**Kick-off: CNC laser welder for sheet-metal shops**

Contract sheet-metal shops weld boxes, frames and brackets in short runs. They run their machines themselves, often on two shifts, and pay for every repair. We want to offer them a free-standing three-axis CNC laser welder with its own work table. Plan for 200 a year at a works cost under EUR 20,000, laser and chiller included.

**Work**
- Seams anywhere in 700 x 350 mm and up to 550 mm above the table, at 100 mm/s, returning to a taught point within 0.1 mm. Beads up to 5 mm wide.
- Head set by hand up to 40° toward or away from the operator, still welding at table level.
- The operator sees the joint on a screen while teaching.
- 250 kg of work spread over the table, loaded from the front by hoist. Customers' fixtures use M8 screws at 100 mm pitch.
- Another 10 kg of tooling carried beside the head.

**To be housed**
- Our 1,500 W fibre laser: 19 inch front, 133 mm high, 400 mm deep, 36 kg, QBH plug.
- Its chiller: 19 inch front, 400 mm high, 680 mm deep, 48 kg.

**Site**
- Single-phase 230 V, 40 A; air at 6 bar; argon.
- In use it stays within 1,900 mm width, 2,000 mm depth and 2,250 mm height.
- Empty mass at most 500 kg. Shops rearrange their floors, so it must roll.
- It stands in the customer's laser room. Opening the room's door must stop the beam. EN 60204-1 and EN ISO 11553-1 apply.

**Upkeep**
- If power fails, the head sinks no more than 1 mm.
- The operator changes the optics' protective glass at the machine within five minutes, without realigning.
- Bearings, guides and motors come from the ordinary trade.

Processes and suppliers are open.

## Design

## What the seams ask of the axes

I take strokes of 800 x 400 x 700 mm. The vertical one is long because tilting lifts the focus. It lies 267 mm under the tilt axis when upright, but 267 x cos 45° = 189 mm at 45°. That costs 78 mm on top of the 550 mm asked for.

The worst load comes with the head fully forward. I estimate 4 kg for the head and 15 kg for the arm that carries it, plus 10 kg of tooling. About the column: 14 x 9.81 x 0.53 + 15 x 9.81 x 0.20 = 102 N·m.

## Keeping the front free for the hoist

| Layout | At the brief's limits | Verdict |
|---|---|---|
| Table moves | X would carry 250 kg of work and the table, where a moving column with its arm weighs about 60 kg | out: heavier guides and frame |
| Bridge over the table | guides along both side edges, where wide work hangs over, and a second driven side | out on cost and access |
| Rear column, front-to-back axis at its foot | a 670 mm module lies low over the welding area | blocks tall work |
| Rear column, front-to-back axis as a ram on the vertical one | ram passes about 360 mm above a sheet | chosen |

X lies along the table's rear, the column rides on X, Z on the column, and the ram Y on Z. The price is a ram that stands 435 mm out behind the cabinet when drawn back.

There it could crush someone against a wall. A fixed guard of 1.5 mm sheet on two posts therefore closes off its travel at the rear, at the sides and underneath, from 955 to 2,000 mm above the floor. Behind the ram 38 mm stay free, and 17 mm beside what moves at the ends of X. The guard weighs 43 kg and hangs out to the rear with 101 N·m, so each of its four front M6 screws in the table is pulled with 101 / 0.059 / 4 = 430 N. Paint is kept off under the screw heads, and anodising off their threads in the table, so that they earth it to the table.

## Three axes of one construction

Each module has a U-shaped housing, two profile rails, four blocks, a ball screw and a 400 W servo (1.27 N·m). Rated thrust is 2π x 0.88 x 1.27 / lead. The needs below assume 1 m/s² and leave out friction.

| Axis | Screw | Need | Rated thrust | At 100 mm/s |
|---|---|---|---|---|
| X | 20 x 10 | 60 kg: 60 N | 700 N | 600 rpm |
| Y | 16 x 10 | 29 kg: 29 N | 700 N | 600 rpm |
| Z | 16 x 5 | 36 kg lifted: 389 N | 1,400 N | 1,200 rpm |

A belt moving 100 mm per turn would give Z only 70 N without a gearbox. The screw can run back, so Z's motor has a spring brake. It must hold 353 x 0.005 / 2π = 0.28 N·m.

Z's blocks stand 120 mm apart, so each takes 102 / 0.12 / 2 = 425 N sideways, and about 100 N more from the side offset of head and ram. The worst X block sees about 900 N. The column's foot is held by two rows of three M6 screws, 198 mm apart: 515 N a row.

An angular contact pair locates each screw at the motor end. The far bearing floats, with 1.5 mm for the screw to grow.

## A tilted head whose focus reaches the table

The tilt axis hangs 175 mm below the ram's centre line. At Z's lower end it is 186 mm above the table, less than the 189 mm needed at 45°. A slit seat with a hand lever clamps the tilt, and a pin in a slot ends it.

Tooling hangs on the plate between seat and ram, from four M6 threads above the seat on the right. They are blind, as the head tilts only 2 mm from the plate's other face. With the tooling's middle 100 mm from the plate, a bracket 28 mm high pulls each screw with 10 x 9.81 x 0.10 / 0.014 / 4 = 175 N. Tooling must end 65 mm behind the tilt axis, or it meets the column when the ram is drawn back; above its bracket it must end 30 mm behind, or it meets the saddle. Whatever comes lower than 85 mm above the table must end 15 mm behind, or it meets the column's foot. If it stands out more than 75 mm from the plate, the monitor must be moved aside, or the two meet at X's right end.

Two galvanometer mirrors widen the bead. Each swings ±0.5°, which turns the beam ±1°: 200 x tan 1° = 3.5 mm each way. With both at their ends the beam needs at most 3.5 x √2 + 0.3 = 5.2 mm radius at the nozzle's mouth, which has 6.5.

The camera looks down the beam through a dichroic mirror. A camera at 30° to the side would misplace the joint by 5 x tan 30° = 2.9 mm for 5 mm of height error.

The protective glass sits in its own drawer below the focus lens, behind two M3 screws. An air curtain crosses under it.

## Table and cabinet

The table is 12 mm aluminium, 53 kg. The same plate in steel weighs 155 kg and would lift the estimated 443 kg to 545. It rests on 16 pads, faced to one level after welding.

The front rail is only 25 mm high, above the keyboard drawer. Each of its two pads carries 2,450 x (460 x 277) / (1,500 x 1,100) = 190 N. That gives 190 x 430 / 3,000 = 27 MPa, and up to three times that at the vent hole's edge, where S235 yields at 235. With ends free to turn it would sag 1.9 mm.

Laser and chiller slide in through the front doors. Four castors of 200 kg each take over when the levelling feet are wound up by about 50 mm.

## Pieces at 200 a year

| Pieces | Material | Process and what it asks |
|---|---|---|
| Frame, guard posts | S235 tube | sawn, welded; closed tubes need vents |
| Skins, doors, panels, guard | DC01, 1.5 and 2 mm | laser cut, folded, powder coated; no press tools |
| Table | 6061-T6 plate | routed, tapped |
| Module housings, lids | 6063-T6 | extruded; rail seats milled in one set-up |
| Carriages, bearing blocks, column plates, head body | 6061-T6 | milled |
| Caps, collimator and nozzle pieces | 6061-T6, brass, copper | turned |
| Rotating seat | stainless 303 | turned |
| Camera block, hook saddle | PA12 | printed |

The cost aim decides the housings. Milled from solid, X's would turn about 74% of a 180 x 40 mm bar into chips. One die per profile avoids that.

Rails, screws, bearings, servos, galvanometers, lenses, switchgear, laser and chiller are bought.

## Cables, hoses and stopping

The cables of the motors and sensors that move run in three drag chains. Fibre, water, gas, air and video share one wrapped bundle, clamped at the cabinet wall and on an arm of the head, so no pull reaches the fibre plug. It slides over a hook on a mast. I estimate 840 mm of slack for the 640 mm that the far corner takes.

Stop buttons on the right wall and on the pendant, and the room's door switch, act on a safety relay. This drops the drives' supply, the brake's supply and the laser's interlock.

## Building and repairing it

The frame is welded and coated, then the wired electrical plate goes in from above and the table closes it. Modules are built on the bench and stacked X, column, Z, saddle, ram, head. Two dowels square each joint from the table to the ram's head plate: one in a hole, the other in a slot pointing at the first, so hole spacing need not be exact. A module can come off whole. Laser and chiller follow, then doors, panels, guard, drawer and screens.

## Check against the brief

| Target | Verdict |
|---|---|
| 700 x 350 mm area | met: 800 x 400 |
| Seams 550 mm high | met: 619 mm, head upright |
| 100 mm/s | met by motor speed: at most 1,200 of 3,000 rpm |
| 0.1 mm return | to be tested |
| 5 mm bead | met: 7 mm |
| 40° tilt at table level | reach met: 45°; the clamp's hold to be tested |
| Joint on screen | met: camera along the beam |
| 250 kg on the table | strength met; front-edge sag to be tested |
| Front loading | met: axes draw back behind the table's middle |
| M8 at 100 mm | met: 35 threads |
| 10 kg beside the head | thrust met; fixing met: four M6 threads in the head plate; deflection to be tested; life of guides and screws on two shifts to be worked out from their makers' load ratings |
| Laser and chiller inside | met: fronts up to 483 x 400 mm pass door openings of 598 x 453; the chiller ends 200 mm before the rear wall |
| 230 V, 40 A | met at rated loads: 20 + 8 + 8.4 + 2.1 = 38.5 A; short peaks of drives and chiller to be tested |
| Air and argon | met: an inlet and valve each |
| 1,900 x 2,000 x 2,250 mm | met: about 1,680 x 1,830 x 2,027, drawer out; to be checked again with the wider fibre turns below |
| 500 kg, rolls | 443 kg estimated, to be weighed; castors carry 800 |
| Door stop, standards | circuit provided; to be tested |
| 1 mm sink | spring brake provided; to be tested |
| Glass in five minutes | to be tested |
| Trade spares | met for bearings, guides and motors |
| EUR 20,000 | not costed; served by extruded housings, folded sheet and single-sided X |

Weak spots, all still open:
- The bundle turns at 100 mm radius outside the cabinet, where fibre makers ask for 200. This keeps arm and hook small but risks the fibre's life, and a break at 1,500 W can burn through the bundle. Arm, hook and the turn at the wall must be enlarged to 200 mm, which adds about 100 mm of width and height; the hook must also move out of the longer arm's way at X's left end, the arm itself keep clear of the guard's left post when tilted back, the slack be worked out again and the route agreed with the laser's supplier.
- Upright, the nozzle would meet the table before Z's lower end. Only a soft limit, set with the tilt, prevents it, and a wrong setting drives the nozzle into the table. The tilt seat must get an angle sensor from which the controller sets the limit.
- The main switch lies 450 mm in beneath the guard, with 300 mm free above its handle. Whether operators reach it easily is to be tested. How far a hand gets in over and under the guard, and round the front of its posts, where fingers could be crushed in the 17 mm, is to be checked against ISO 13857. If they reach that gap, the guard must be widened to leave the 25 mm that ISO 13854 asks for fingers.

To the buyer: the model that follows doesn't yet have the wider fibre turns and the tilt's angle sensor. We can't release the machine for building until they are in.

design.py (build123d, millimetres) builds the pieces and their assembly, and ends with product, the parts list, where each made piece names the folder of its shop programs. Its other words: bodies: what moves as one, the first standing still; joins: how the copies of a body hold; joints: a tree, each at 0 in the pose drawn; stops: copies that meet at the end of a range; couples: gears, screws, belts and cables; cables: drawn only; order: each copy with the way it comes from, and how far; show: about six seconds of the product at work; carries: the load of its use; yearly: how many are made in a year; spec: the ratings, loads, sizes and flows of such a product; drives: what moves each axis; tools: tool points with their payload. Part 1 of 5:

FILE: design.py
"""Bench CNC fibre-laser welder: three ball-screw modules on a steel cabinet, with a wobble head on a tilt seat."""
import math
from dataclasses import dataclass
from functools import cache

from build123d import *


UP, DOWN, LEFT, RIGHT, FRONT, BACK = (0, 0, 1), (0, 0, -1), (-1, 0, 0), (1, 0, 0), (0, -1, 0), (0, 1, 0)
SIDES = (-1, 1)
LOW, HIGH = (Align.CENTER, Align.CENTER, Align.MIN), (Align.CENTER, Align.CENTER, Align.MAX)
PITCH = {3: 0.5, 4: 0.7, 5: 0.8, 6: 1, 8: 1.25, 12: 1.75, 20: 2.5}
CLEAR = {3: 3.4, 4: 4.5, 5: 5.5, 6: 6.6, 8: 9}
CORE = {3: 2.5, 4: 3.3, 5: 4.2, 6: 5, 8: 6.8}
SINK_D = {3: 6.2, 4: 8, 5: 10, 6: 11}
RIVET_HOLE, RIVET_HEAD = {3: 5, 4: 6, 6: 9}, {3: 0.8, 4: 1, 6: 1.5}  # blind rivet nuts
CORD, SQUEEZED = 1.5, 1.2  # the O-rings that press the lenses and the cover glass
PLUG_RIBS, PLUG_GRIP = (-3, -6, -9), 0.04  # the tube plugs' ribs are drawn as they sit in the bore; free, they stand about 0.5 over it
LEAD_IN = 0.5
DOWEL, DOWEL_L, PIN, PIN_L = 6, 16, 3, 12  # dowels of the axes and of the optics
PIN_SLIP = PIN + 0.03  # the reamed holes that the optics' pins slip into
DOWEL_SLOT = (DOWEL + 2, DOWEL + 0.04)  # length and width of the slot for the second dowel of each pair on the axes

# Cabinet
WIDTH, DEPTH, TABLE_TOP, TABLE_T, CORNER_R = 1500, 1100, 745, 12, 20
TABLE_UNDER = TABLE_TOP - TABLE_T
TUBE, TUBE_WALL, TUBE_R = 60, 3, 5
POST_X, POST_Y = 690, 490
SPAN = 2 * POST_X - TUBE
PAD, PAD_T, PAD_STOCK = 40, 10, 2
FRAME_TOP = TABLE_UNDER - PAD_T
FOOT_PLATE_Z, FOOT_PLATE_T = 115, 10
POST_Z = FOOT_PLATE_Z + FOOT_PLATE_T
SILL_Z, SILL_H = 135, 30
SILL_TOP = SILL_Z + SILL_H
SKIN, PANEL_T, BEND_R = 2, 1.5, 2
SKIN_TOP = TABLE_UNDER - 1
FLOOR_TOP = SILL_TOP + SKIN
LEG, RECESS = 120, 108
SILL_FACE = RECESS - DEPTH / 2
APRON_Z = 618
FRONT_RAIL_Y, FRONT_RAIL_W, FRONT_RAIL_H = -415, 50, 25
CROSS_YS = (-130, 270, POST_Y)
PADS = [(x, y) for x in (-POST_X, -230, 230, POST_X) for y in (FRONT_RAIL_Y, *CROSS_YS)]
FIXTURE_GRID = [(x, y) for x in range(-400, 201, 100) for y in range(-260, 141, 100)]  # M8 fixture holes
GROMMETS, GROMMET_D = [(-150, 412), (-550, 370), (620, 20)], 40
CASTORS = [(i * 620, j * 300) for i in SIDES for j in SIDES]
CASTOR_PLATE, CASTOR_PLATE_T, CASTOR_HOLES = 80, 8, 50
STILE_W, STILE_T, STILE_R, JAMB_X = 40, 20, 3, 638
DOOR_W, DOOR_H, DOOR_T, DOOR_GAP = 610, 447, 24, 3
DOOR_X, DOOR_Y, DOOR_Z = 2 + DOOR_W / 2, SILL_FACE + 2, SILL_TOP + DOOR_GAP + DOOR_H / 2
PIVOT_X, PIVOT_IN, PIVOT_D, PIVOT_SHOULDER, PIVOT_BUSH = 598, 13, 8, 10, 14  # concealed pivots
DOOR_SWING = 98.9  # the door meets its leg
WINDOW_W, WINDOW_H, WINDOW_R, WINDOW_X, WINDOW_Z, PANE_T = 160, 320, 18, 200, 400, 4
PANE_STUDS = [(i * 90, z) for i in SIDES for z in (-150, 0, 150)]
VENT_X, VENT_Z, VENT_COUNT, VENT_PITCH, VENT_W, VENT_H = 268, 203, 34, 10, 5, 30
LATCH_X, LATCH_Z, LATCH_SCREWS, LATCH_BARREL = 40, 400, 66, 20
CATCH_Z, CATCH_SCREWS = 580, 24
FINGER_L, FINGER_DEEP = 100, 15  # notch in the left door's edge
DRAWER_W, DRAWER_H, DRAWER_Z, DRAWER_FRONT_T = 700, 56, 678, 14
PULL_W, PULL_H = 98, 18
TRAY_W, TRAY_L, TRAY_H, TRAY_Z = 676, 360, 38, 654
LEAD_X, LEAD_Z, LEAD_HOLE = -100, 675, 16  # where the leads leave the tray
PENDANT_AT, PENDANT_SIZE = (-280, -440), (75, 160, 22)  # it lies beside the keyboard
SLIDE_L, SLIDE_H, SLIDE_T, SLIDE_Y, SLIDE_Z, SLIDE_TRAVEL = 350, 27, 10, -535, 676, 245
SLIDE_HOLES = (37, 165, 325)
BEARER_L = CROSS_YS[0] - TUBE / 2 - SLIDE_Y
BEARER_Z = FRAME_TOP - FRONT_RAIL_H - STILE_W / 2
PANEL_H, PANEL_Z, PANEL_PROUD = 447, 391.5, 11.5
SIDE_PANEL_W, REAR_PANEL_W, REAR_PANEL_X = 940, 580, 330
SIDE_SCREWS = [(x, j * 205) for x in (-400, 0, 400) for j in SIDES]
REAR_SCREWS = [(i * 260, j * 205) for i in SIDES for j in SIDES]
OPENING_H, FAN_HOLES = 370, 105
WALL_Z, WALL_H = (SILL_Z + SKIN_TOP) / 2, SKIN_TOP - SILL_Z
BAND_Z = 641  # height of the fittings above the panels
BUNDLE_Y, BUNDLE_D, BUNDLE_GLAND = 290, 26, 40
STOP_Y, KEY_Y, RESET_Y, BUTTON_HOLE = -350, -290, -230, 22.5  # on the right wall
MAINS_X, GAS_INLET_X, AIR_INLET_X, INTERLOCK_X, GLAND_HOLE = 280, 380, 450, 520, 25.2  # on the rear wall
SWITCH_Z, SWITCH_PLATE, SWITCH_BODY, SWITCH_DEEP, SWITCH_HOLES = 620, 64, 58, 50, 48  # main switch between the rear panels

# Inside the cabinet
RACK_X, RACK_Y, RACK_FRONT, RACK_HOLES, RACK_BODY = 340, -332, 482.6, 465, 440  # 19 inch rack fronts
RACK_POST, RACK_POST_T, RACK_POST_H, RACK_SCREW_ZS = 40, 6, 135, (40, 97)
LASER_L, LASER_H, CHILLER_L, CHILLER_H = 400, 133, 680, 400
EXHAUST_YS, INTAKE_X, INTAKE_YS = (340, 530), -360, (215, 375)
PC_W, PC_L, PC_H, PC_Y = 130, 380, 350, -60
PC_SCREWS = [(0, j * (PC_L / 2 + 10)) for j in SIDES]
PLATE_X, PLATE_W, PLATE_H, PLATE_T = -280, 720, 540, 4
PLATE_Y = POST_Y - TUBE / 2 - RIVET_HEAD[6]
PLATE_SCREW_XS, PLATE_FOOT, PLATE_TOP_SCREW = (-300, 0, 300), 36, 526
DRIVE_XS, TOP_ROW, DRIVE_SIZE = (-300, -240, -180), 370, (45, 150, 135)
CONTROLLER_X, CONTROLLER_SIZE = -50, (150, 110, 35)
WOBBLE_X, WOBBLE_SIZE = 305, (70, 110, 40)
FILTER_AT, FILTER_SIZE = (-250, 75), (120, 50, 45)
VALVES_AT, VALVE_SIZE = [(250, 80), (310, 55)], (40, 30, 60)  # shielding gas, air curtain
BOARD_X, BOARD_W, BOARD_H, BOARD_T = 150, 170, 100, 1.6
BOARD_HOLES = [(i * (BOARD_W / 2 - 5), j * (BOARD_H / 2 - 5)) for i in (-1, 0, 1) for j in SIDES]
PLUG_ROW = BOARD_H / 2 - 9
BOARD_PLUGS = {"24 V in": (66, 1), "X sensors": (-64, -1), "Y sensors": (-41, -1), "Z sensors": (-18, -1), "controller inputs": (-41, 1),
               "controller outputs": (18, 1), "safety relay contact": (40, 1), "fans": (53, 1),
               "brake": (14, -1), "gas": (32, -1), "air": (50, -1), "laser": (68, -1)}  # place and row of J1 to J12
DUCT_Y, DIN_Y, DIN_L, DIN_SCREW_XS = 250, 165, 640, (-305, 0, 305)
PLATE_EARTH, FLOOR_EARTH, TABLE_EARTH, DOOR_EARTH_X, SIDE_EARTH_X, REAR_EARTH_X = (-335, 25), (-100, 215), (-200, 340), 540, 350, 220


@dataclass(frozen=True)
class Guide:
    """A profile rail and its ball block."""
    name: str
    width: float
    height: float
    waist: float
    pitch: float
    screw: int
    screw_length: int
    head: float
    sink: float
    total: float
    gap: float
    block_w: float
    block_l: float
    steel_l: float
    holes: tuple
    deep: float
    block_grams: int
    grams_per_m: int


@dataclass(frozen=True)
class Bearing:
    name: str
    bore: int
    outside: int
    width: int
    parting: float  # where the inner ring ends


@dataclass(frozen=True)
class Spindle:
    """A ball screw's nut, journals and bearings."""
    d: int
    nut_d: int
    flange_d: int
    flats: int
    circle: int
    bolt: int
    journal: int
    drive: int
    fixed: Bearing
    floating: Bearing


# Linear modules: x along the stroke from the motor end, y across, z up from the base
MODULE_H, LID_T, LIP_Z, WALL_TOP, TROUGH, SEAT, SHOULDER, RIB = 62, 3, 50, 40, 7, 10, 12.5, 3
NECK, CARRIAGE_TOP, WING_TOP, WING = (41, 49), 57, 65, 16
AXIS_Z, FLANGE, BLOCK_FOOT, BUFFER_L, BUFFER_Z, EDGE = 31, 16, 20, 20, 48.5, 2.5
GROOVE_ZS = (8, 22)
END_ROOM, OVERRUN = BLOCK_FOOT + BUFFER_L, 5
CAP_T, CAP_SPIGOT, CAP_NIP, CAP_CIRCLE, SPACER_L, LOCK_NUT_L, NUT_FLANGE = 6, 2, 0.5, 41, 9, 8, 10  # the nip is twice what a pair of rings may be short
JOURNAL_END, DRIVE_END = -33, -48
SCREW_TAIL, TAIL_ROOM = 2.5, 1.5  # the screw's end beyond its floating bearing, and its room to grow under the dust cap
MOTOR, MOTOR_SPIGOT, MOTOR_CIRCLE, MOTOR_SHAFT, MOTOR_FLANGE = 60, 50, 70, 14, 8  # 60 mm servo flange
MOUNT_L, MOUNT_W, MOUNT_SINK = 64, 90, 42
MOUNT_SCREWS = [(i * 37, j * 20) for i in SIDES for j in SIDES]
COUPLING_X, COUPLING_L, COUPLING_D = -68, 34, 34
LID_SCREW_Y, SENSOR_Z, SENSOR, SENSOR_SCREWS, DUST_CAP_T, DUST_CAP_H = 14, 33, 12, 16, 3, 20


@dataclass(frozen=True)
class Module:
    name: str
    origin: tuple
    along: tuple
    up: tuple
    stroke: int
    pose: int  # the carriage's middle, from the housing's motor end
    width: int
    wall: int
    track: int  # the rails' distance from the middle
    guide: Guide
    spindle: Spindle
    lead: int
    nut_l: int
    carriage: int
    belly: tuple  # length, width, underside
    blocks: tuple
    block_screw: int
    wing_screws: tuple
    wing_dowel: int
    fixing: tuple  # thread, distance from the middle, places along
    motor_l: int
    sockets: tuple  # the way that the motor's sockets look
    bodies: tuple  # of the housing and of the carriage
    home: int  # the end where it homes: 0 at the motor, 1 at the far end

    @property
    def length(self):
        return self.stroke + self.carriage + 2 * (END_ROOM + OVERRUN)

    @property
    def frame(self):
        return Plane(self.origin, self.along, self.up).location

    @property
    def block_top(self):
        return SEAT + self.guide.total

    @property
    def block_screw_seat(self):
        return self.block_top + self.block_screw - self.guide.deep + 1

    @property
    def inside(self):
        return self.width / 2 - self.wall

    @property
    def shoulder(self):
        return self.track - self.guide.width / 2

    @property
    def thrust_x(self):
        """Where the screw's shoulder meets its fixed bearings."""
        return CAP_SPIGOT + 2 * self.spindle.fixed.width - FLANGE

    @property
    def rail_l(self):
        return self.length - 2 * (BLOCK_FOOT + 1)

    @property
    def rail_holes(self):
        count = int((self.rail_l - 20) // self.guide.pitch) + 1
        return [(k - (count - 1) / 2) * self.guide.pitch for k in range(count)]

    @property
    def block_holes(self):
        return [(x + i * self.guide.holes[0] / 2, s * self.track + j * self.guide.holes[1] / 2) for x in self.blocks for s in SIDES for i in SIDES
                for j in SIDES]

    @property
    def wing_y(self):
        return self.width / 2 + 1 + WING / 2

    @property
    def wing_holes(self):
        return [(x, s * self.wing_y) for x in self.wing_screws for s in SIDES]

    @property
    def wing_dowels(self):
        return [(self.wing_dowel, s * self.wing_y) for s in SIDES]

    @property
    def fixing_holes(self):
        return [(x, s * self.fixing[1]) for x in self.fixing[2] for s in SIDES]

    @property
    def fixing_dowels(self):
        return [(x, self.fixing[1]) for x in (self.fixing[2][0] + 30, self.fixing[2][-1] - 30)]

    @property
    def nut_holes(self):
        return ring(self.spindle.circle, (0, 45, 135, 180, 225, 315))

    @property
    def dust_cap_spigot(self):
        return FLANGE - self.spindle.floating.width - SCREW_TAIL - TAIL_ROOM

    @property
    def dust_cap_screws(self):
        return [s * (self.spindle.floating.outside / 2 + 3.5) for s in SIDES]

    @property
    def sensors(self):
        """Limit, home and limit."""
        near, far = END_ROOM + OVERRUN, self.length - END_ROOM - OVERRUN
        return near, (near + 50, far - 50)[self.home], far

    @property
    def travel(self):
        end = END_ROOM + self.carriage / 2
        return [end - self.pose, self.length - end - self.pose]

    def point(self, x, y, z):
        return tuple(round(v, 3) for v in (self.frame * Pos(x, y, z)).position)

    def way(self, way):
        return tuple(round(a - b) for a, b in zip(self.point(*way), self.origin))


RAIL_20 = Guide("20", 20, 17.5, 15, 60, 5, 16, 9.5, 8.5, 30, 4.6, 44, 77.5, 50.5, (36, 32), 6, 300, 2210)
RAIL_15 = Guide("15", 15, 15, 11, 60, 4, 16, 7.5, 5.3, 28, 4.3, 34, 61.4, 39.4, (26, 26), 5, 180, 1450)
MINI_15 = Guide("miniature 15", 15, 10, 12.6, 40, 3, 12, 6, 4.5, 16, 4, 32, 42.1, 26.7, (20, 25), 4.5, 59, 1060)
SCREW_20 = Spindle(20, 36, 58, 44, 47, 6, 15, 12, Bearing("7002", 15, 32, 9, 20.4), Bearing("6002", 15, 32, 9, 20.4))
SCREW_16 = Spindle(16, 28, 48, 40, 38, 5, 12, 10, Bearing("7001", 12, 28, 8, 17.1), Bearing("6000", 10, 26, 8, 15.1))
FOOT_T, COLUMN_T, SADDLE_T = 20, 15, 12
COLUMN_X, COLUMN_Y = -41, CROSS_YS[1]
SADDLE_X = COLUMN_X - WING_TOP
RAM_X, RAM_DROP, RAM_POSE = SADDLE_X - SADDLE_T - WING_TOP, 45, 530
X = Module("X", (-410, COLUMN_Y, TABLE_TOP), RIGHT, UP, stroke=800, pose=400, width=180, wall=6, track=56, guide=RAIL_20, spindle=SCREW_20, lead=10,
           nut_l=56, carriage=200, belly=(200, 62, 9), blocks=(-58, 58), block_screw=16, wing_screws=(-92, 60, 92), wing_dowel=76,
           fixing=(8, 75, (60, 302, 545, 788, 1030)), motor_l=100, sockets=BACK, bodies=("frame", "x carriage"), home=0)
Z = Module("Z", (COLUMN_X, COLUMN_Y, 1011), UP, LEFT, stroke=700, pose=381, width=104, wall=4, track=31, guide=MINI_15, spindle=SCREW_16, lead=5,
           nut_l=50, carriage=190, belly=(25, 44, 13.5), blocks=(-48, 72), block_screw=30, wing_screws=(-84, 84), wing_dowel=0,
           fixing=(5, 43, (60, 210, 360, 510)), motor_l=119, sockets=BACK, bodies=("x carriage", "z carriage"), home=1)
SADDLE_Z = Z.origin[2] + Z.pose
# Y is a ram: its carriage is fast to Z's, and its housing runs out over the table with the head, 380 mm above a sheet that is being welded
# Drawn back it lies behind the head and stands 430 mm out over the cabinet's rear
Y = Module("Y", (RAM_X, COLUMN_Y + RAM_POSE, SADDLE_Z - RAM_DROP), FRONT, RIGHT, stroke=400, pose=RAM_POSE, width=130, wall=4, track=42, guide=RAIL_15,
           spindle=SCREW_16, lead=10, nut_l=57, carriage=180, belly=(180, 47, 13.5), blocks=(-57, 57), block_screw=16, wing_screws=(-80, 80), wing_dowel=0,
           fixing=(6, 55.5, (150, 310, 470, 630)), motor_l=100, sockets=UP, bodies=("y ram", "z carriage"), home=1)

# Upright and saddle
FOOT_AT = X.point(X.pose, 0, WING_TOP)
UPRIGHT_Z, FOOT_NOTCH = FOOT_AT[2] + FOOT_T, (-48, 85)
UPRIGHT_H, RIB_Y, RIB_W, RIB_T, RIB_TOP_W, RIB_TAPER = 712, 24, 77, 20, 38, 121
RIB_WINDOW, RIB_WINDOW_X, RIB_WINDOW_Z, RIB_PITCH, RIB_WINDOWS = (45, 72), 35.5, 88, 113, 5
RIB_SCREW_ZS = [RIB_WINDOW_Z + (k - 0.5) * RIB_PITCH for k in range(RIB_WINDOWS)] + [640]
RIB_FOOT_XS, BACK_FOOT_Y, BACK_DOWEL_Y = (6.5, 67.5), 28, 44
SADDLE_LOW, SADDLE_REAR = -RAM_DROP - Y.width / 2 - WING - 3, 128

# Drag chains: the links that stay straight are drawn as links, those that roll through the bend as a flexible run
LINK, CHAIN_W, CHAIN_H, CHAIN_SCREWS = 40, 32, 28, [(10, -6), (10, 6)]
X_CHAIN_Y, X_CHAIN_FIXED, X_CHAIN_MOVING, X_CHAIN_LINKS, X_CHAIN_BEND = GROMMETS[0][1], -225, -60, 8, -590
Z_CHAIN_Y, Z_CHAIN_FIXED, Z_CHAIN_MOVING, Z_CHAIN_LINKS, Z_CHAIN_BEND = 380, 1415, 1380, 3, 1776
Y_CHAIN_X, Y_CHAIN_FIXED, Y_CHAIN_MOVING, Y_CHAIN_LINKS, Y_CHAIN_BEND = -54, 420, Y.origin[1] + 6, 3, 915  # behind the upright
Y_CHAIN_ZS = SADDLE_Z + SADDLE_LOW, Y.origin[2] + Y.width / 2
BRACKET_X, BRACKET_H, BRACKET_LEG, BRACKET_SCREWS = 70, 30, 58, (-30, -48)
SHELF_SCREW_YS, STRAP_SCREW_ZS = (98, 116), (15, 45)

# Head: origin on the beam, level with the tilt axis
HEAD_PLATE_T, HEAD_GAP, SEAT_T, SEAT_D, NECK_D, COLLAR_D, COLLAR_T, TILT = 12, 2, 25, 60, 54, 68, 5, 45
SEAT_W, SEAT_H, CLAMP_Z, SLIT, STOP_PIN_R, SEAT_CIRCLE, PILOT_D, LEVER_L = 90, (-50, 58), 47, 6, 36, 42, 20, 80
SEAT_SCREWS = [(-35, -38), (35, -38), (36, 24)]
TOOL_HOLES = [(74, y) for y in (-25, 0, 25, 50)]  # M6 for tooling, between seat and ram: height and place to the rear
NECK_L, SEAT_GRIP = HEAD_PLATE_T + HEAD_GAP, 15
TICK_W, TICK_DEEP, TILT_INDEX = 1, 0.3, [(180, 23, 28)]  # angle, inner and outer radius; on the seat's far side
TILT_SCALE = [(180 + angle, 32, 35 if angle % 15 else 38) for angle in range(-TILT, TILT + 1, 5)]
BODY_X, BODY_Y, BODY_Z, COVER_T, GASKET_T, GASKET_SET = (-28, 77), (-35, 38), (-63, 60), 3, 1, 0.8
ROOM_X, ROOM_BACK, ROOM_Z, ROOM_R = (-22, 65), 34, (-55, 52), 8.5
COVER_Y = BODY_Y[0] - GASKET_SET
COVER_SCREWS = [(x, z) for x in (BODY_X[0] + 4.5, BODY_X[1] - 4.5) for z in (BODY_Z[0] + 4.5, BODY_Z[1] - 4.5)]
HEAD_DROP = 175  # under the ram: low enough for the focus to reach the table at full tilt
HEAD_AT = (RAM_X - NECK_L - BODY_X[1], Y.origin[1] - Y.length + 5, Y.origin[2] - HEAD_DROP)
# The 9 mm beam comes to its focus 12 mm under the tip, and wobbles 3.5 mm each way on each mirror
# With both mirrors at their ends it stays within radius 7.5 at the lens, 7 in the tube, 6.3 in the cone, 5.6 in the tip and 5.1 at its mouth
FOCAL_LENGTH, COLLIMATING_LENGTH, WOBBLE = 200, 75, 0.5
FIBRE_X, FIBRE_Y, TUBE_THREAD, COLLIMATOR_L, LENS_SEAT = 47, 16, 24, COLLIMATING_LENGTH - 10, 10
PLUG_L, NIPPLE_Z, NIPPLE_REACH = 135, 82, 20
PLUG_TOP, NIPPLE = (BODY_Z[1] + COLLIMATOR_L + z for z in (PLUG_L, NIPPLE_Z))
FIBRE_R = 100  # the fibre's least radius, where a piece guides it
ARM_W, ARM_T, GRIP_SIZE, GRIP_SCREWS = 30, 8, (30, 56, 36), 38  # the bundle's arm stands behind the fibre
ARM_SCREWS = [(FIBRE_X - 11, BODY_Z[1] - 4), (FIBRE_X + 11, BODY_Z[1] - 4), (FIBRE_X, BODY_Z[0] + 4)]
GRIP_AT = (FIBRE_X - FIBRE_R - GRIP_SIZE[0] / 2, BODY_Y[1] - GRIP_SIZE[2] / 2, PLUG_TOP + FIBRE_R)
GALVO_D, GALVO_REACH, GALVO_SET, CLAMP_L, CLAMP_SCREWS, SET_SCREW_X = 14, 18, 23, 18, 10, 4
CLAMP_PINS, PIN_IN_CLAMP = [(s * 5.5, s * CLAMP_SCREWS) for s in SIDES], 8
WEDGE, WEDGE_W, WEDGE_SCREWS, MIRROR_T = 14, 20, 10, 2
WEDGE_PINS = [(s * WEDGE_SCREWS, s * 6) for s in SIDES]
CAMERA_MOUNT_X, CAMERA_MOUNT_H, CAMERA_SCREWS = (BODY_X[0], 25), 50, [(i * 17, j * 20) for i in SIDES for j in SIDES]
CELL, CELL_H, CELL_SCREWS, FOCUS_D, FOCUS_T, GLASS_D, GLASS_T = 46, 18, [(i * 18.5, j * 18.5) for i in SIDES for j in SIDES], 30, 5, 24, 2
DRAWER_SLOT, GLASS_SCREWS, GLASS_RING, DRAWER_NOSE, BEVEL = (29, 6), 11, 21.5, 15.5, 1
SLOT_H = DRAWER_SLOT[1] + 0.1
GLASS_Z = SLOT_H - SQUEEZED - GLASS_T
CURTAIN_D, CURTAIN_H, CURTAIN_FLANGE, AIR_PORT_Z, AIR_BOSS_W = 38, 32, 4, 12.5, 16
JET_D, JET_X, JET_T, OUTLET_W, INTAKE_W, OUTLET_H, OUTLET_R = 20, -5.5, 0.5, 20, 16, 13, 3.5  # the air's slit and its two windows
NOZZLE_LS, RING_THREAD, TIP_THREAD, TUBE_BORE, TIP_BORES = (29, 26, 63, 24), 22, 18, 17.5, (14, 13)  # lengths of tube, ring, cone and tip
WATER_X, WATER_Y, WATER_Z = 71, -8, 40
BOX_SIZE, BOX_Z, BOX_BRACKET_T, BOX_WALL = (78, 60, 91), 125, 4, 3
BOX_SCREWS, BRACKET_HOLES = [(i * 23, z) for i in SIDES for z in (0, 38)], [(i * 10, -35) for i in SIDES]
LAMP_X, KNOB_AT = -60, (-62, 5)
PIPE_X, PIPE_Y, PIPE_D, PIPE_WALL, PIPE_FEEDS, PIPE_BENDS = -90, 0, 6, 1, (60, 66, 175), ((90, 36), (154, 46))
PIPE_TOP, UNION_GRIP = 20, 13

# Mast and what stands on the table, all but the sample outside the sweep of the upright head
MAST_AT, MAST, MAST_TOP, MAST_SOCKET, MAST_FOOT_H = (-672, 340), 40, 1312, 35, 60
MAST_Z = TABLE_TOP + MAST_FOOT_H - MAST_SOCKET
MAST_SCREWS = [(i * 38, y) for i in SIDES for y in (-18, 38)]
HOOK_D, HOOK_WALL, HOOK_AT, HOOK_R, HOOK_TOP, HOOK_TAIL = 20, 2, (6, 30), 72, 1625, 40
TIE_ZS = (930, 1076, 1200, 1287)
MONITOR_AT, MONITOR_YAW, SCREEN_AT, LAMP_AT, SAMPLE_AT = (595, -150), -35, (-566, 190), (-527, -330), (-200, -30)

# Guard round the ram's rear overhang: open to the front and at the top
GUARD_X, GUARD_W, GUARD_DEEP, GUARD_REAR, GUARD_Z, GUARD_TOP, GUARD_LIP = 28, 1065, 550, 1030, 980, 2000, 25
GUARD_BEND, GUARD_FOOT, GUARD_FOOT_T = BEND_R + PANEL_T, (90, 70), 10
GUARD_FLOOR_L = GUARD_DEEP - TUBE + GUARD_BEND
GUARD_POST_Z, GUARD_POST_TOP = TABLE_TOP + GUARD_FOOT_T, GUARD_TOP - GUARD_BEND
GUARD_POSTS = [(GUARD_X + s * (GUARD_W / 2 - PANEL_T - SILL_H / 2), GUARD_REAR - GUARD_DEEP + TUBE / 2) for s in SIDES]
GUARD_SCREWS = [(i * 30, j * 24) for i in SIDES for j in SIDES]
GUARD_FIXINGS = [(x + i, y + j) for x, y in GUARD_POSTS for i, j in GUARD_SCREWS]


# ---------------------------------------------------------------- features

def ring(d, angles):
    return [(d / 2 * math.cos(math.radians(a)), d / 2 * math.sin(math.radians(a))) for a in angles]


def square(pitch):
    return [(i * pitch / 2, j * pitch / 2) for i in SIDES for j in SIDES]


DIAGONALS = (45, 135, 225, 315)


def facing(way, points):
    """Places at the points whose z looks the given way."""
    return [Plane(tuple(p), z_dir=way).location for p in points]


def block(xs, ys, zs, mode=Mode.ADD):
    with Locations((sum(xs) / 2, sum(ys) / 2, sum(zs) / 2)):
        Box(abs(xs[1] - xs[0]), abs(ys[1] - ys[0]), abs(zs[1] - zs[0]), mode=mode)


def about(size):
    return -size / 2, size / 2


def boss(way, points, d, height):
    with Locations(*facing(way, points)):
        Cylinder(d / 2, height, align=LOW)


def drill(way, points, d, depth, lead_in=False):
    """Holes from a face that looks the given way."""
    with Locations(*facing(way, points)):
        Cylinder(d / 2, depth, align=HIGH, mode=Mode.SUBTRACT)
        if lead_in:
            Cone(d / 2, d / 2 + LEAD_IN, LEAD_IN, align=HIGH, mode=Mode.SUBTRACT)


def tap(way, points, thread, depth):
    """Blind threads, with the tap drill's run-on under them."""
    drill(way, points, CORE[thread], depth + math.ceil(2 * PITCH[thread]))
    drill(way, points, thread, depth)


def counterbore(way, points, thread, sink, depth):
    drill(way, points, CLEAR[thread], depth)
    drill(way, points, SINK_D[thread], sink)


def countersink(way, points, thread, depth):
    head = 2.24 * thread + 0.2
    drill(way, points, CLEAR[thread], depth)
    with Locations(*facing(way, points)):
        Cone(CLEAR[thread] / 2, head / 2, (head - CLEAR[thread]) / 2, align=HIGH, mode=Mode.SUBTRACT)


def turned(profile):
    """Revolves (radius, z) points about z."""
    with BuildSketch(Plane.XZ) as section:
        with BuildLine():
            Polyline(*profile, close=True)
        make_face()
    revolve(section.sketch, Axis.Z)


def prism(plane, outline, length, radius=0, mode=Mode.ADD):
    with BuildSketch(plane) as section:
        with BuildLine():
            Polyline(*outline, close=True)
        make_face()
        if radius:
            fillet(section.vertices(), radius)
    extrude(section.sketch, length, dir=plane.z_dir, mode=mode)


def rounded(plane, points, w, h, r, depth, mode=Mode.SUBTRACT):
    """Rectangles with round corners, from the plane along its normal."""
    with BuildSketch(plane) as shape:
        with Locations(*points):
            RectangleRounded(w, h, r)
    extrude(shape.sketch, depth, dir=plane.z_dir, mode=mode)


def dowel_seats(way, points, depth):
    """A reamed hole places the first dowel; a slot that points at it holds the second sideways only, so that both go in."""
    first, second = map(Vector, points)
    drill(way, [first], DOWEL, depth)
    with BuildSketch(Plane(second, second - first, way)) as slot:
        SlotOverall(*DOWEL_SLOT)
    extrude(slot.sketch, -depth, dir=way, mode=Mode.SUBTRACT)


def mirrored(half):
    return half + [(-y, z) for y, z in reversed(half)]


def folded(plane, span, flanges, length, t, radii=(BEND_R, BEND_R)):
    """Sheet on z = 0, with a flange (or 0) bent up at each end of the span, and length long across the plane."""
    with BuildSketch(plane) as section:
        ends = [e - s * (r + t) * bool(f) for e, s, r, f in zip(span, SIDES, radii, flanges)]
        with Locations((sum(ends) / 2, t / 2)):
            Rectangle(ends[1] - ends[0], t)
        for end, side, r, flange in zip(ends, SIDES, radii, flanges):
            if flange:
                with BuildLine():
                    RadiusArc((end, 0), (end + side * (r + t), r + t), -side * (r + t))
                    Polyline((end + side * (r + t), r + t), (end + side * (r + t), flange), (end + side * r, flange), (end + side * r, r + t))
                    RadiusArc((end + side * r, r + t), (end, t), side * r)
                    Line((end, t), (end, 0))
                make_face()
    extrude(section.sketch, length / 2, both=True)


def pan(w, h, depth, t=PANEL_T):
    folded(Plane.XZ, about(w), (depth, depth), h - 2 * (BEND_R + t), t)
    folded(Plane.YZ, about(h), (depth, depth), w - 2 * (BEND_R + t), t)


def tube(w, h, wall, length, r=TUBE_R):
    """Rectangular steel tube along x."""
    with BuildSketch(Plane.YZ) as section:
        RectangleRounded(w, h, r)
        RectangleRounded(w - 2 * wall, h - 2 * wall, r - wall, mode=Mode.SUBTRACT)
    extrude(section.sketch, length / 2, both=True)


def male(d, z, length, way=1):
    """Profile points of an M d x 1 spigot from its shoulder at z: relief, thread and lead-in."""
    return [(d / 2 - 0.8, z), (d / 2 - 0.8, z + 2 * way), (d / 2, z + 2 * way), (d / 2, z + way * (length - 0.7)), (d / 2 - 0.7, z + way * length)]


# ---------------------------------------------------------------- frame

POST_L = FRAME_TOP - TUBE - POST_Z
STILE_L = APRON_Z - SILL_TOP


@cache
def make_post():
    with BuildPart() as post:
        tube(TUBE, TUBE, TUBE_WALL, POST_L)
        drill(UP, [(0, 0, TUBE / 2)], 6.6, TUBE_WALL)  # vent
    return post.part


@cache
def make_side_rail():
    with BuildPart() as rail:
        tube(TUBE, TUBE, TUBE_WALL, 2 * POST_Y + TUBE)
    return rail.part


@cache
def make_cross_rail():
    with BuildPart() as rail:
        tube(TUBE, TUBE, TUBE_WALL, SPAN)
        drill(DOWN, [(0, 0, -TUBE / 2)], 6.6, TUBE_WALL)  # vent
    return rail.part


def make_rear_rail():
    with BuildPart() as rail:
        tube(TUBE, TUBE, TUBE_WALL, SPAN)
        drill(FRONT, [(PLATE_X + x, -TUBE / 2, FLOOR_TOP + PLATE_TOP_SCREW - FRAME_TOP + TUBE / 2) for x in PLATE_SCREW_XS], RIVET_HOLE[6], TUBE_WALL)
    return rail.part


def make_front_rail():
    with BuildPart() as rail:
        tube(FRONT_RAIL_W, FRONT_RAIL_H, TUBE_WALL, SPAN)
        drill(DOWN, [(0, 0, -FRONT_RAIL_H / 2)], 6.6, TUBE_WALL)  # vent
    return rail.part


@cache
def make_side_sill():
    with BuildPart() as sill:
        tube(TUBE, SILL_H, TUBE_WALL, 2 * POST_Y - TUBE)
        drill(DOWN, [(0, 0, -SILL_H / 2)], 6.6, TUBE_WALL)  # vent
    return sill.part


@cache
def make_floor_rail():
    with BuildPart() as rail:
        tube(TUBE, SILL_H, TUBE_WALL, SPAN)
        drill(DOWN, [(0, 0, -SILL_H / 2)], 6.6, TUBE_WALL)  # vent
    return rail.part


@cache
def make_door_rail():
    """Sill and, turned over, header of the door opening."""
    with BuildPart() as rail:
        tube(TUBE, SILL_H, TUBE_WALL, SPAN)
        drill(UP, [(s * PIVOT_X, DOOR_Y + PIVOT_IN - SILL_FACE - TUBE / 2, SILL_H / 2) for s in SIDES], PIVOT_BUSH, SILL_H)
    return rail.part


@cache
def make_pivot_bush():
    """Welded through a door rail, flush with both faces."""
    with BuildPart() as bush:
        Cylinder(PIVOT_BUSH / 2, SILL_H, align=HIGH)
        tap(UP, [(0, 0, 0)], 6, 14)
    return bush.part


@cache
def make_jamb():
    with BuildPart() as jamb:
        tube(STILE_W, STILE_T, SKIN, STILE_L, STILE_R)
        drill(UP, [(0, 0, STILE_T / 2)], 6.6, SKIN)  # vent
    return jamb.part


def make_mullion():
    with BuildPart() as mullion:
        tube(STILE_W, STILE_T, SKIN, STILE_L, STILE_R)
        drill(FRONT, [(CATCH_Z - SILL_TOP - STILE_L / 2 + s * CATCH_SCREWS / 2, -STILE_W / 2, 0) for s in SIDES], RIVET_HOLE[3], SKIN)
    return mullion.part


@cache
def make_drawer_bearer():
    """Drilled through both walls, so that it serves left and right."""
    with BuildPart() as bearer:
        tube(STILE_T, STILE_W, SKIN, BEARER_L, STILE_R)
        drill(BACK, [(x - BEARER_L / 2, STILE_T / 2, SLIDE_Z - BEARER_Z) for x in SLIDE_HOLES], RIVET_HOLE[4], STILE_T)
    return bearer.part


@cache
def make_table_pad():
    with BuildPart() as pad:
        rounded(Plane.XY, [(0, 0)], PAD, PAD, 3, PAD_T, Mode.ADD)
        drill(UP, [(0, 0, PAD_T)], 8, PAD_T)
    return pad.part


@cache
def make_foot_plate():
    with BuildPart() as plate:
        rounded(Plane.XY, [(0, 0)], LEG, LEG, CORNER_R, FOOT_PLATE_T, Mode.ADD)
        drill(UP, [(0, 0, FOOT_PLATE_T)], 21, FOOT_PLATE_T)
    return plate.part


@cache
def make_castor_plate():
    with BuildPart() as plate:
        rounded(Plane.XY, [(0, 0)], CASTOR_PLATE, CASTOR_PLATE, 6, CASTOR_PLATE_T, Mode.ADD)
        drill(UP, [(x, y, CASTOR_PLATE_T) for x, y in square(CASTOR_HOLES)], 6, CASTOR_PLATE_T)
    return plate.part


RACK_POST_IN = RACK_HOLES / 2 - RACK_BODY / 2 - 2


@cache
def make_rack_post():
    with BuildPart() as post:
        prism(Plane.YZ.offset(-RACK_POST_H / 2),
              [(0, 0), (RACK_POST, 0), (RACK_POST, RACK_POST_T), (RACK_POST_T, RACK_POST_T), (RACK_POST_T, RACK_POST), (0, RACK_POST)], RACK_POST_H)
        drill(DOWN, [(s * (RACK_SCREW_ZS[1] - RACK_SCREW_ZS[0]) / 2, RACK_POST_IN, 0) for s in SIDES], 6, RACK_POST_T)
    return post.part


# ---------------------------------------------------------------- sheet metal: the outer face lies on z = 0, flanges rise inward
# The steel flats are brushed on both faces before folding, which breaks their cut edges 0.2 to 0.5; the break is not drawn

FLOOR_NUTS = [(PLATE_X + x, PLATE_Y - 22) for x in PLATE_SCREW_XS] + [(x, PC_Y + y) for x, y in PC_SCREWS]


def make_floor():
    side, front, notch = POST_X + 10, SILL_FACE + 48, (POST_X - TUBE / 2 - 2, POST_Y - TUBE / 2 - 2)
    with BuildPart() as floor:
        prism(Plane.XY, mirrored([(side, front), (side, notch[1]), notch, (notch[0], POST_Y + 10)]), SKIN, 3)
        drill(UP, [(x, y, SKIN) for x, y in FLOOR_NUTS], 6.4, SKIN)  # M5 clinch nuts
        drill(UP, [(*FLOOR_EARTH, SKIN)], 6, SKIN)
        rounded(Plane.XY, [(INTAKE_X + k * VENT_PITCH, y) for k in range(-20, 21) for y in INTAKE_YS], VENT_W, 80, 2, SKIN)  # cooling air comes in
    return floor.part


EXHAUST_H = CHILLER_H + 2 + PANEL_T


@cache
def make_exhaust_duct():
    """One half of the duct that leads the chiller's warm air to the right rear panel, apart from what it draws in."""
    with BuildPart() as duct:
        folded(Plane.XZ, (0, RACK_BODY / 2 + 2 + PANEL_T), (0, EXHAUST_H), EXHAUST_YS[1] - EXHAUST_YS[0], PANEL_T)
    return duct.part


@cache
def make_leg():
    with BuildPart() as leg:
        folded(Plane.XZ, about(LEG), (RECESS, RECESS), SKIN_TOP - POST_Z, SKIN, (CORNER_R - SKIN, BEND_R))
    return leg.part


def make_apron():
    with BuildPart() as apron:
        folded(Plane.YZ, (0, SKIN_TOP - APRON_Z), (20, RECESS + 1), WIDTH - 2 * LEG, SKIN)
        rounded(Plane.XY, [(0, SKIN_TOP - DRAWER_Z)], DRAWER_W + 4, DRAWER_H + 4, 2, SKIN)
    return apron.part


def side_wall(fittings):
    """x runs along the wall and y down; fittings are (x, diameter)."""
    folded(Plane.YZ, about(WALL_H), (WIDTH / 2 - POST_X - TUBE / 2,) * 2, DEPTH - 2 * RECESS, SKIN)
    rounded(Plane.XY, [(0, WALL_Z - PANEL_Z)], 760, OPENING_H, 15, SKIN)
    drill(DOWN, [(x, WALL_Z - PANEL_Z + y, 0) for x, y in SIDE_SCREWS], 7.1, SKIN)  # M5 standoffs
    for x, d in fittings:
        drill(DOWN, [(x, WALL_Z - BAND_Z, 0)], d, SKIN)


def make_left_wall():
    with BuildPart() as wall:
        side_wall([(-BUNDLE_Y, BUNDLE_GLAND + 0.3)])
    return wall.part


def make_right_wall():
    with BuildPart() as wall:
        side_wall([(y, BUTTON_HOLE) for y in (STOP_Y, KEY_Y, RESET_Y)])
    return wall.part


def make_rear_wall():
    with BuildPart() as wall:
        folded(Plane.XZ, about(WIDTH), (RECESS, RECESS), WALL_H, SKIN, (CORNER_R - SKIN,) * 2)
        rounded(Plane.XY, [(s * REAR_PANEL_X, PANEL_Z - WALL_Z) for s in SIDES], 490, OPENING_H, 15, SKIN)
        drill(DOWN, [(s * REAR_PANEL_X + x, PANEL_Z - WALL_Z + y, 0) for s in SIDES for x, y in REAR_SCREWS], 7.1, SKIN)  # M5 standoffs
        drill(DOWN, [(x, BAND_Z - WALL_Z, 0) for x in (GAS_INLET_X, AIR_INLET_X, INTERLOCK_X)], BUTTON_HOLE, SKIN)
        drill(DOWN, [(MAINS_X, BAND_Z - WALL_Z, 0)], GLAND_HOLE, SKIN)
        drill(DOWN, [(0, SWITCH_Z - WALL_Z, 0)], 12, SKIN)
        drill(DOWN, [(x, SWITCH_Z - WALL_Z + y, 0) for x, y in square(SWITCH_HOLES)], CLEAR[4], SKIN)
    return wall.part


@cache
def make_side_panel():
    with BuildPart() as panel:
        pan(SIDE_PANEL_W, PANEL_H, PANEL_PROUD)
        drill(DOWN, [(x, y, 0) for x, y in SIDE_SCREWS], 6.6, PANEL_T)
        drill(DOWN, [(SIDE_EARTH_X, 0, 0)], 6, PANEL_T)
    return panel.part


@cache
def make_rear_panel():
    with BuildPart() as panel:
        pan(REAR_PANEL_W, PANEL_H, PANEL_PROUD)
        drill(DOWN, [(x, y, 0) for x, y in REAR_SCREWS], 6.6, PANEL_T)
        drill(DOWN, [(x, y, 0) for x, y in square(FAN_HOLES)], CLEAR[4], PANEL_T)
        rounded(Plane.XY, [(k * VENT_PITCH, 0) for k in range(-4, 5)], VENT_W, 90, 2, PANEL_T)  # fan grille
        rounded(Plane.XY, [(k * VENT_PITCH, s * 122) for k in range(-20, 21) for s in SIDES], VENT_W, 115, 2, PANEL_T)  # cooling air: in on the left, out on the right
        drill(DOWN, [(REAR_EARTH_X, 0, 0)], 6, PANEL_T)
    return panel.part


def door(side):
    """x as on the machine, y down."""
    pan(DOOR_W, DOOR_H, DOOR_T)
    window = (side * (WINDOW_X - DOOR_X), DOOR_Z - WINDOW_Z)
    rounded(Plane.XY, [window], WINDOW_W, WINDOW_H, WINDOW_R, PANEL_T)
    drill(DOWN, [(window[0] + x, window[1] + y, 0) for x, y in PANE_STUDS], 4, PANEL_T)
    rounded(Plane.XY, [(side * (VENT_X - DOOR_X) + (k - (VENT_COUNT - 1) / 2) * VENT_PITCH, DOOR_Z - VENT_Z) for k in range(VENT_COUNT)], VENT_W,
            VENT_H, 1, PANEL_T)
    drill(BACK, [(side * (PIVOT_X - DOOR_X), DOOR_H / 2, PIVOT_IN)], PIVOT_D + 0.3, DOOR_H)
    drill(BACK, [(side * (DOOR_EARTH_X - DOOR_X), DOOR_H / 2, PIVOT_IN)], 6, PANEL_T)


def make_left_door():
    with BuildPart() as leaf:
        door(-1)
        rounded(Plane.YZ.offset(DOOR_W / 2 - PANEL_T), [(DOOR_Z - LATCH_Z, DOOR_T)], FINGER_L, 2 * FINGER_DEEP, 6, PANEL_T)
    return leaf.part


def make_right_door():
    with BuildPart() as leaf:
        door(1)
        drill(DOWN, [(LATCH_X - DOOR_X, DOOR_Z - LATCH_Z, 0)], LATCH_BARREL + 0.5, PANEL_T)
        drill(DOWN, [(LATCH_X - DOOR_X, DOOR_Z - LATCH_Z + s * LATCH_SCREWS / 2, 0) for s in SIDES], CLEAR[4], PANEL_T)
    return leaf.part


@cache
def make_window():
    with BuildPart() as pane:
        rounded(Plane.XY, [(0, 0)], WINDOW_W + 44, WINDOW_H + 20, 8, PANE_T, Mode.ADD)
        drill(DOWN, [(x, y, 0) for x, y in PANE_STUDS], 5.5, PANE_T)
    return pane.part


def make_drawer_front():
    with BuildPart() as front:
        pan(DRAWER_W, DRAWER_H, DRAWER_FRONT_T)
        rounded(Plane.XY, [(0, 0)], PULL_W, PULL_H, 2, PANEL_T)
    return front.part


DRAWER_Y = -DEPTH / 2 - 1
TRAY_Y = DRAWER_Y + PANEL_T + TRAY_L / 2


def make_drawer_tray():
    bend = BEND_R + PANEL_T
    with BuildPart() as tray:
        folded(Plane.XZ.offset(bend / 2), about(TRAY_W), (TRAY_H, TRAY_H), TRAY_L - bend, PANEL_T)
        folded(Plane.YZ, about(TRAY_L), (0, TRAY_H), TRAY_W - 2 * bend, PANEL_T)
        drill(RIGHT, [(TRAY_W / 2, SLIDE_Y + y - TRAY_Y, SLIDE_Z - TRAY_Z) for y in SLIDE_HOLES], 5.4, TRAY_W)  # M4 clinch nuts
        drill(BACK, [(LEAD_X, TRAY_L / 2, LEAD_Z - TRAY_Z)], LEAD_HOLE, PANEL_T)
    return tray.part


def tabs(at, size):
    """The two fixing holes of a cased unit on the electrical plate."""
    return [(at[0], at[1] + s * (size[1] / 2 + 6)) for s in SIDES]


UNIT_SCREWS = [p for at, size in [*(((x, TOP_ROW), DRIVE_SIZE) for x in DRIVE_XS), ((CONTROLLER_X, TOP_ROW), CONTROLLER_SIZE),
                                  ((WOBBLE_X, TOP_ROW), WOBBLE_SIZE),
                                  (FILTER_AT, FILTER_SIZE), *((at, VALVE_SIZE) for at in VALVES_AT)] for p in tabs(at, size)]
RAIL_SCREWS = [(x, y) for x in DIN_SCREW_XS for y in (DIN_Y, DUCT_Y)]
BOARD_POSTS = [(BOARD_X + x, TOP_ROW + y) for x, y in BOARD_HOLES]


def make_electrical_plate():
    """y runs up from the floor; the units stand on its upper face."""
    with BuildPart() as plate:
        folded(Plane.YZ, (0, PLATE_H), (PLATE_FOOT, 0), PLATE_W, PLATE_T, (PLATE_T, PLATE_T))
        drill(DOWN, [(x, y, 0) for x, y in UNIT_SCREWS + RAIL_SCREWS], 4, PLATE_T)
        drill(DOWN, [(x, y, 0) for x, y in BOARD_POSTS], 4.2, PLATE_T)  # M3 standoffs
        drill(DOWN, [(*PLATE_EARTH, 0)], 6, PLATE_T)
        drill(DOWN, [(x, PLATE_TOP_SCREW, 0) for x in PLATE_SCREW_XS], 7.5, PLATE_T)
        drill(FRONT, [(x, 0, 22) for x in PLATE_SCREW_XS], 6.6, PLATE_T)
    return plate.part


def make_interface_board():
    with BuildPart() as board:
        Box(BOARD_W, BOARD_H, BOARD_T, align=LOW)
        drill(DOWN, [(x, y, 0) for x, y in BOARD_HOLES], 3.2, BOARD_T)
    return board.part


X_FIXINGS, X_DOWELS = ([X.point(x, y, 0)[:2] for x, y in holes] for holes in (X.fixing_holes, X.fixing_dowels))
X_CHAIN_SCREWS = [(X_CHAIN_FIXED - x, X_CHAIN_Y + y) for x, y in CHAIN_SCREWS]


def make_table():
    with BuildPart() as table:
        rounded(Plane.XY, [(0, 0)], WIDTH, DEPTH, CORNER_R, TABLE_T, Mode.ADD)
        countersink(UP, [(x, y, TABLE_T) for x, y in PADS], 8, TABLE_T)
        drill(UP, [(x, y, TABLE_T) for x, y in FIXTURE_GRID], 8, TABLE_T)
        drill(UP, [(x, y, TABLE_T) for x, y in X_FIXINGS], CLEAR[8], TABLE_T)
        dowel_seats(UP, [(x, y, TABLE_T) for x, y in X_DOWELS], TABLE_T)
        drill(UP, [(x, y, TABLE_T) for x, y in GROMMETS], GROMMET_D, TABLE_T)
        drill(UP, [(MAST_AT[0] + x, MAST_AT[1] + y, TABLE_T) for x, y in MAST_SCREWS] + [(*TABLE_EARTH, TABLE_T)], 6, TABLE_T)
        drill(UP, [(x, y, TABLE_T) for x, y in X_CHAIN_SCREWS], 4, TABLE_T)
        drill(UP, [(x, y, TABLE_T) for x, y in GUARD_FIXINGS], 6, TABLE_T)
    return table.part


# ---------------------------------------------------------------- mast

def mast_section():
    """40 x 40 profile with an 8 mm slot in each face."""
    a = MAST / 2
    side = [(a - 3, -a), (a, 3 - a), (a, -4), (a - 4, -4), (a - 4, -9), (a - 7, -9), (a - 12, -4), (a - 12, 4), (a - 7, 9), (a - 4, 9), (a - 4, 4), (a, 4)]
    return [p for turn in ((1, 0), (0, 1), (-1, 0), (0, -1)) for p in ((x * turn[0] - y * turn[1], x * turn[1] + y * turn[0]) for x, y in side)]


def make_mast():
    with BuildPart() as mast:
        prism(Plane.XY, mast_section(), MAST_TOP - MAST_Z)
        tap(DOWN, [(0, 0, 0)], 8, 22)
    return mast.part


def make_mast_foot():
    with BuildPart() as foot:
        rounded(Plane.XY, [(0, 10)], 96, 76, 6, 10, Mode.ADD)
        rounded(Plane.XY, [(0, 10)], 56, 76, 6, MAST_FOOT_H, Mode.ADD)
        rounded(Plane.XY.offset(MAST_FOOT_H - MAST_SOCKET), [(0, 0)], MAST + 0.4, MAST + 0.4, 4.5, MAST_SOCKET)
        rounded(Plane.XY.offset(MAST_FOOT_H - MAST_SOCKET), [(HOOK_AT[0], HOOK_AT[1] - 5)], HOOK_D + 0.4, HOOK_D + 10.4, 4.5, MAST_SOCKET)
        drill(UP, [(x, y, 10) for x, y in MAST_SCREWS], CLEAR[6], 10)
        drill(DOWN, [(0, 0, 0)], CLEAR[8], MAST_FOOT_H - MAST_SOCKET)
        drill(DOWN, [(0, 0, 0)], 15, 12)
    return foot.part


def make_mast_hook():
    top = HOOK_TOP - MAST_Z
    with BuildPart() as hook:
        with BuildLine(Plane.YZ) as path:
            Line((0, 0), (0, top))
            ThreePointArc((0, top), (-HOOK_R, top + HOOK_R), (-2 * HOOK_R, top))
            Line((-2 * HOOK_R, top), (-2 * HOOK_R, top - HOOK_TAIL))
        with BuildSketch():
            Circle(HOOK_D / 2)
            Circle(HOOK_D / 2 - HOOK_WALL, mode=Mode.SUBTRACT)
        sweep(path=path.wire())
    return hook.part


def make_hook_saddle():
    """z is the hook's axis of bend, and y is up."""
    # a slippery trough that clips on the hook and lies under the bundle
    seat, groove, clip, wall = HOOK_D / 2 + 0.1, BUNDLE_D / 2 + 1, 3, 2
    with BuildPart() as saddle:
        with BuildSketch(Plane.XZ) as trough:
            Polygon(*((r, z) for z, r in mirrored([(seat + wall, HOOK_R), (seat + wall, HOOK_R + seat), (groove + 3, FIBRE_R - 8), (groove + 3, FIBRE_R + 1)])),
                    align=None)
            with Locations((FIBRE_R + 1, 0)):
                Circle(groove, mode=Mode.SUBTRACT)
        revolve(trough.sketch, Axis.Z, 180)
        for angle in (60, 110):
            with BuildSketch(Plane.XZ.rotated((0, 0, angle))) as lips:
                with Locations((HOOK_R - clip / 2, 0)):
                    Rectangle(clip, 2 * (seat + wall))
            revolve(lips.sketch, Axis.Z, 10)
        Torus(HOOK_R, seat, mode=Mode.SUBTRACT)
    return saddle.part


# ---------------------------------------------------------------- guard

def make_guard_shell():
    """Rear and sides in one sheet, with a lip along the top: y is up, z to the front."""
    with BuildPart() as shell:
        folded(Plane.XZ.offset(GUARD_BEND / 2), about(GUARD_W), (GUARD_DEEP, GUARD_DEEP), GUARD_TOP - GUARD_Z - GUARD_BEND, PANEL_T)
        folded(Plane.YZ, about(GUARD_TOP - GUARD_Z), (0, GUARD_LIP), GUARD_W - 2 * GUARD_BEND, PANEL_T)
    return shell.part


@cache
def make_guard_post():
    with BuildPart() as post:
        tube(TUBE, SILL_H, TUBE_WALL, GUARD_POST_TOP - GUARD_POST_Z)
    return post.part


def make_guard_floor():
    """Lies under the shell, with its lips turned down."""
    with BuildPart() as sheet:
        folded(Plane.YZ, about(GUARD_FLOOR_L), (GUARD_LIP, GUARD_LIP), GUARD_W, PANEL_T)
    return sheet.part


@cache
def make_guard_foot():
    with BuildPart() as foot:
        rounded(Plane.XY, [(0, 0)], GUARD_FOOT[0], GUARD_FOOT[1], 6, GUARD_FOOT_T, Mode.ADD)
        drill(UP, [(x, y, GUARD_FOOT_T) for x, y in GUARD_SCREWS], CLEAR[6], GUARD_FOOT_T)
    return foot.part


# ---------------------------------------------------------------- linear modules

def housing_section(m, stock=0):
    """The extrusion; stock is what is milled off the rail seats."""
    w, s = m.width / 2, m.shoulder
    grooves = [p for z in GROOVE_ZS for p in ((w, z - 2), (w - 1, z - 1), (w - 1, z + 1), (w, z + 2))]
    return mirrored([(w, 0), *grooves, (w, WALL_TOP), (m.inside, WALL_TOP), (m.inside, SEAT + stock), (s + stock, SEAT + stock), (s + stock, SHOULDER),
                     (s - RIB, SHOULDER), (s - RIB, TROUGH)])

def make_housing(m):
    with BuildPart() as housing:
        prism(Plane.YZ, housing_section(m), m.length)
        for end in ((0, 6), (m.length - 6, m.length)):  # the shoulders stop short of the end flanges
            block(end, about(2 * m.shoulder), (SEAT, SHOULDER), Mode.SUBTRACT)
        drill(UP, [(m.length / 2 + x, s * m.track, SEAT) for x in m.rail_holes for s in SIDES], m.guide.screw, SEAT)
        drill(UP, [(x, s * m.track, SEAT) for x in (BLOCK_FOOT / 2, m.length - BLOCK_FOOT / 2) for s in SIDES], 6, SEAT)
        drill(UP, [(x, y, SEAT) for x, y in m.fixing_holes], m.fixing[0], SEAT)
        drill(UP, [(x, y, SEAT) for x, y in m.fixing_dowels], DOWEL, SEAT)
        drill(BACK, [(x + s * SENSOR_SCREWS / 2, m.width / 2, SENSOR_Z) for x in m.sensors for s in SIDES], 3, m.wall)
    return housing.part


def lid_section(m):
    w = m.width / 2
    return mirrored([(w - LID_T, MODULE_H - LID_T), (w - LID_T, LIP_Z), (w, LIP_Z), (w, MODULE_H - EDGE), (w - EDGE, MODULE_H)])


def make_lid(m):
    """Draws out over the end block, from under whatever the carriage bears."""
    with BuildPart() as lid:
        prism(Plane.YZ, lid_section(m), m.length + FLANGE)
        drill(UP, [(x, s * LID_SCREW_Y, MODULE_H) for x in (BLOCK_FOOT / 2, m.length - BLOCK_FOOT / 2) for s in SIDES], CLEAR[4], LID_T)
    return lid.part


def make_carriage(m):
    ends, nut = about(m.carriage), m.spindle
    with BuildPart() as carriage:
        block(ends, about(2 * m.inside - 3), (m.block_top, CARRIAGE_TOP))
        block(ends, about(m.width - 2 * LID_T - 3), (NECK[0], CARRIAGE_TOP))
        block(ends, about(m.width + 2 * WING), NECK)
        for s in SIDES:
            block(ends, (s * (m.width / 2 + 1.5), s * (m.width / 2 + WING)), (NECK[0], WING_TOP))
        block((ends[0], ends[0] + m.belly[0]), about(m.belly[1]), (m.belly[2], m.block_top))
        drill(LEFT, [(ends[0], 0, AXIS_Z)], nut.d + 4, m.carriage)
        drill(LEFT, [(ends[0], 0, AXIS_Z)], nut.nut_d, m.nut_l - NUT_FLANGE + 2, lead_in=True)
        tap(LEFT, [(ends[0], y, AXIS_Z + z) for y, z in m.nut_holes], nut.bolt, 12)
        counterbore(UP, [(x, y, CARRIAGE_TOP) for x, y in m.block_holes], m.guide.screw, CARRIAGE_TOP - m.block_screw_seat, CARRIAGE_TOP - m.block_top)
        tap(UP, [(x, y, WING_TOP) for x, y in m.wing_holes], 6, 15)
        drill(UP, [(x, y, WING_TOP) for x, y in m.wing_dowels], DOWEL, 11)
    return carriage.part


def end_block(m, flange):
    """A flange that closes the housing at x = 0, and a foot that sits on the rail seats astride their shoulders."""
    prism(Plane.YZ.offset(-FLANGE), mirrored(flange), FLANGE)
    block((0, BLOCK_FOOT), about(2 * m.inside - 1), (SEAT, MODULE_H - LID_T))
    rounded(Plane.XY.offset(SEAT), [(BLOCK_FOOT, 0)], 2 * BLOCK_FOOT, 2 * m.shoulder + 0.1, 4.5, 3)
    drill(LEFT, [(-FLANGE, 0, AXIS_Z)], m.spindle.d + 5, FLANGE + BLOCK_FOOT)
    counterbore(UP, [(BLOCK_FOOT / 2, s * m.track, MODULE_H - LID_T) for s in SIDES], 6, 32, MODULE_H - LID_T - SEAT)
    tap(UP, [(BLOCK_FOOT / 2, s * LID_SCREW_Y, MODULE_H - LID_T) for s in SIDES], 4, 8.5)
    tap(RIGHT, [(BLOCK_FOOT, s * (m.track + 10), BUFFER_Z) for s in SIDES], 4, 9)


def make_bearing_block(m):
    with BuildPart() as body:
        end_block(m, [(m.width / 2, 0), (m.width / 2, MODULE_H - EDGE), (m.width / 2 - EDGE, MODULE_H)])
        drill(LEFT, [(-FLANGE, 0, AXIS_Z)], m.spindle.fixed.outside, FLANGE + m.thrust_x, lead_in=True)
        tap(LEFT, [(-FLANGE, y, AXIS_Z + z) for y, z in ring(CAP_CIRCLE, DIAGONALS)], 4, 9.5)
        tap(LEFT, [(-FLANGE, y, AXIS_Z + z) for y, z in MOUNT_SCREWS], 5, 10)
        if m is Y:
            tap(FRONT, [(-FLANGE / 2, -m.width / 2, z) for z in STRAP_SCREW_ZS], 4, 9)
    return body.part


def make_end_block(m):
    with BuildPart() as body:
        end_block(m, [(m.width / 2 - LID_T - 0.5, z) for z in (0, MODULE_H - LID_T)])
        tap(LEFT, [(-FLANGE, y, AXIS_Z) for y in m.dust_cap_screws], 3, 7)
        drill(LEFT, [(-FLANGE, 0, AXIS_Z)], m.spindle.floating.outside, FLANGE + 1, lead_in=True)  # the outer ring floats along it
    return body.part
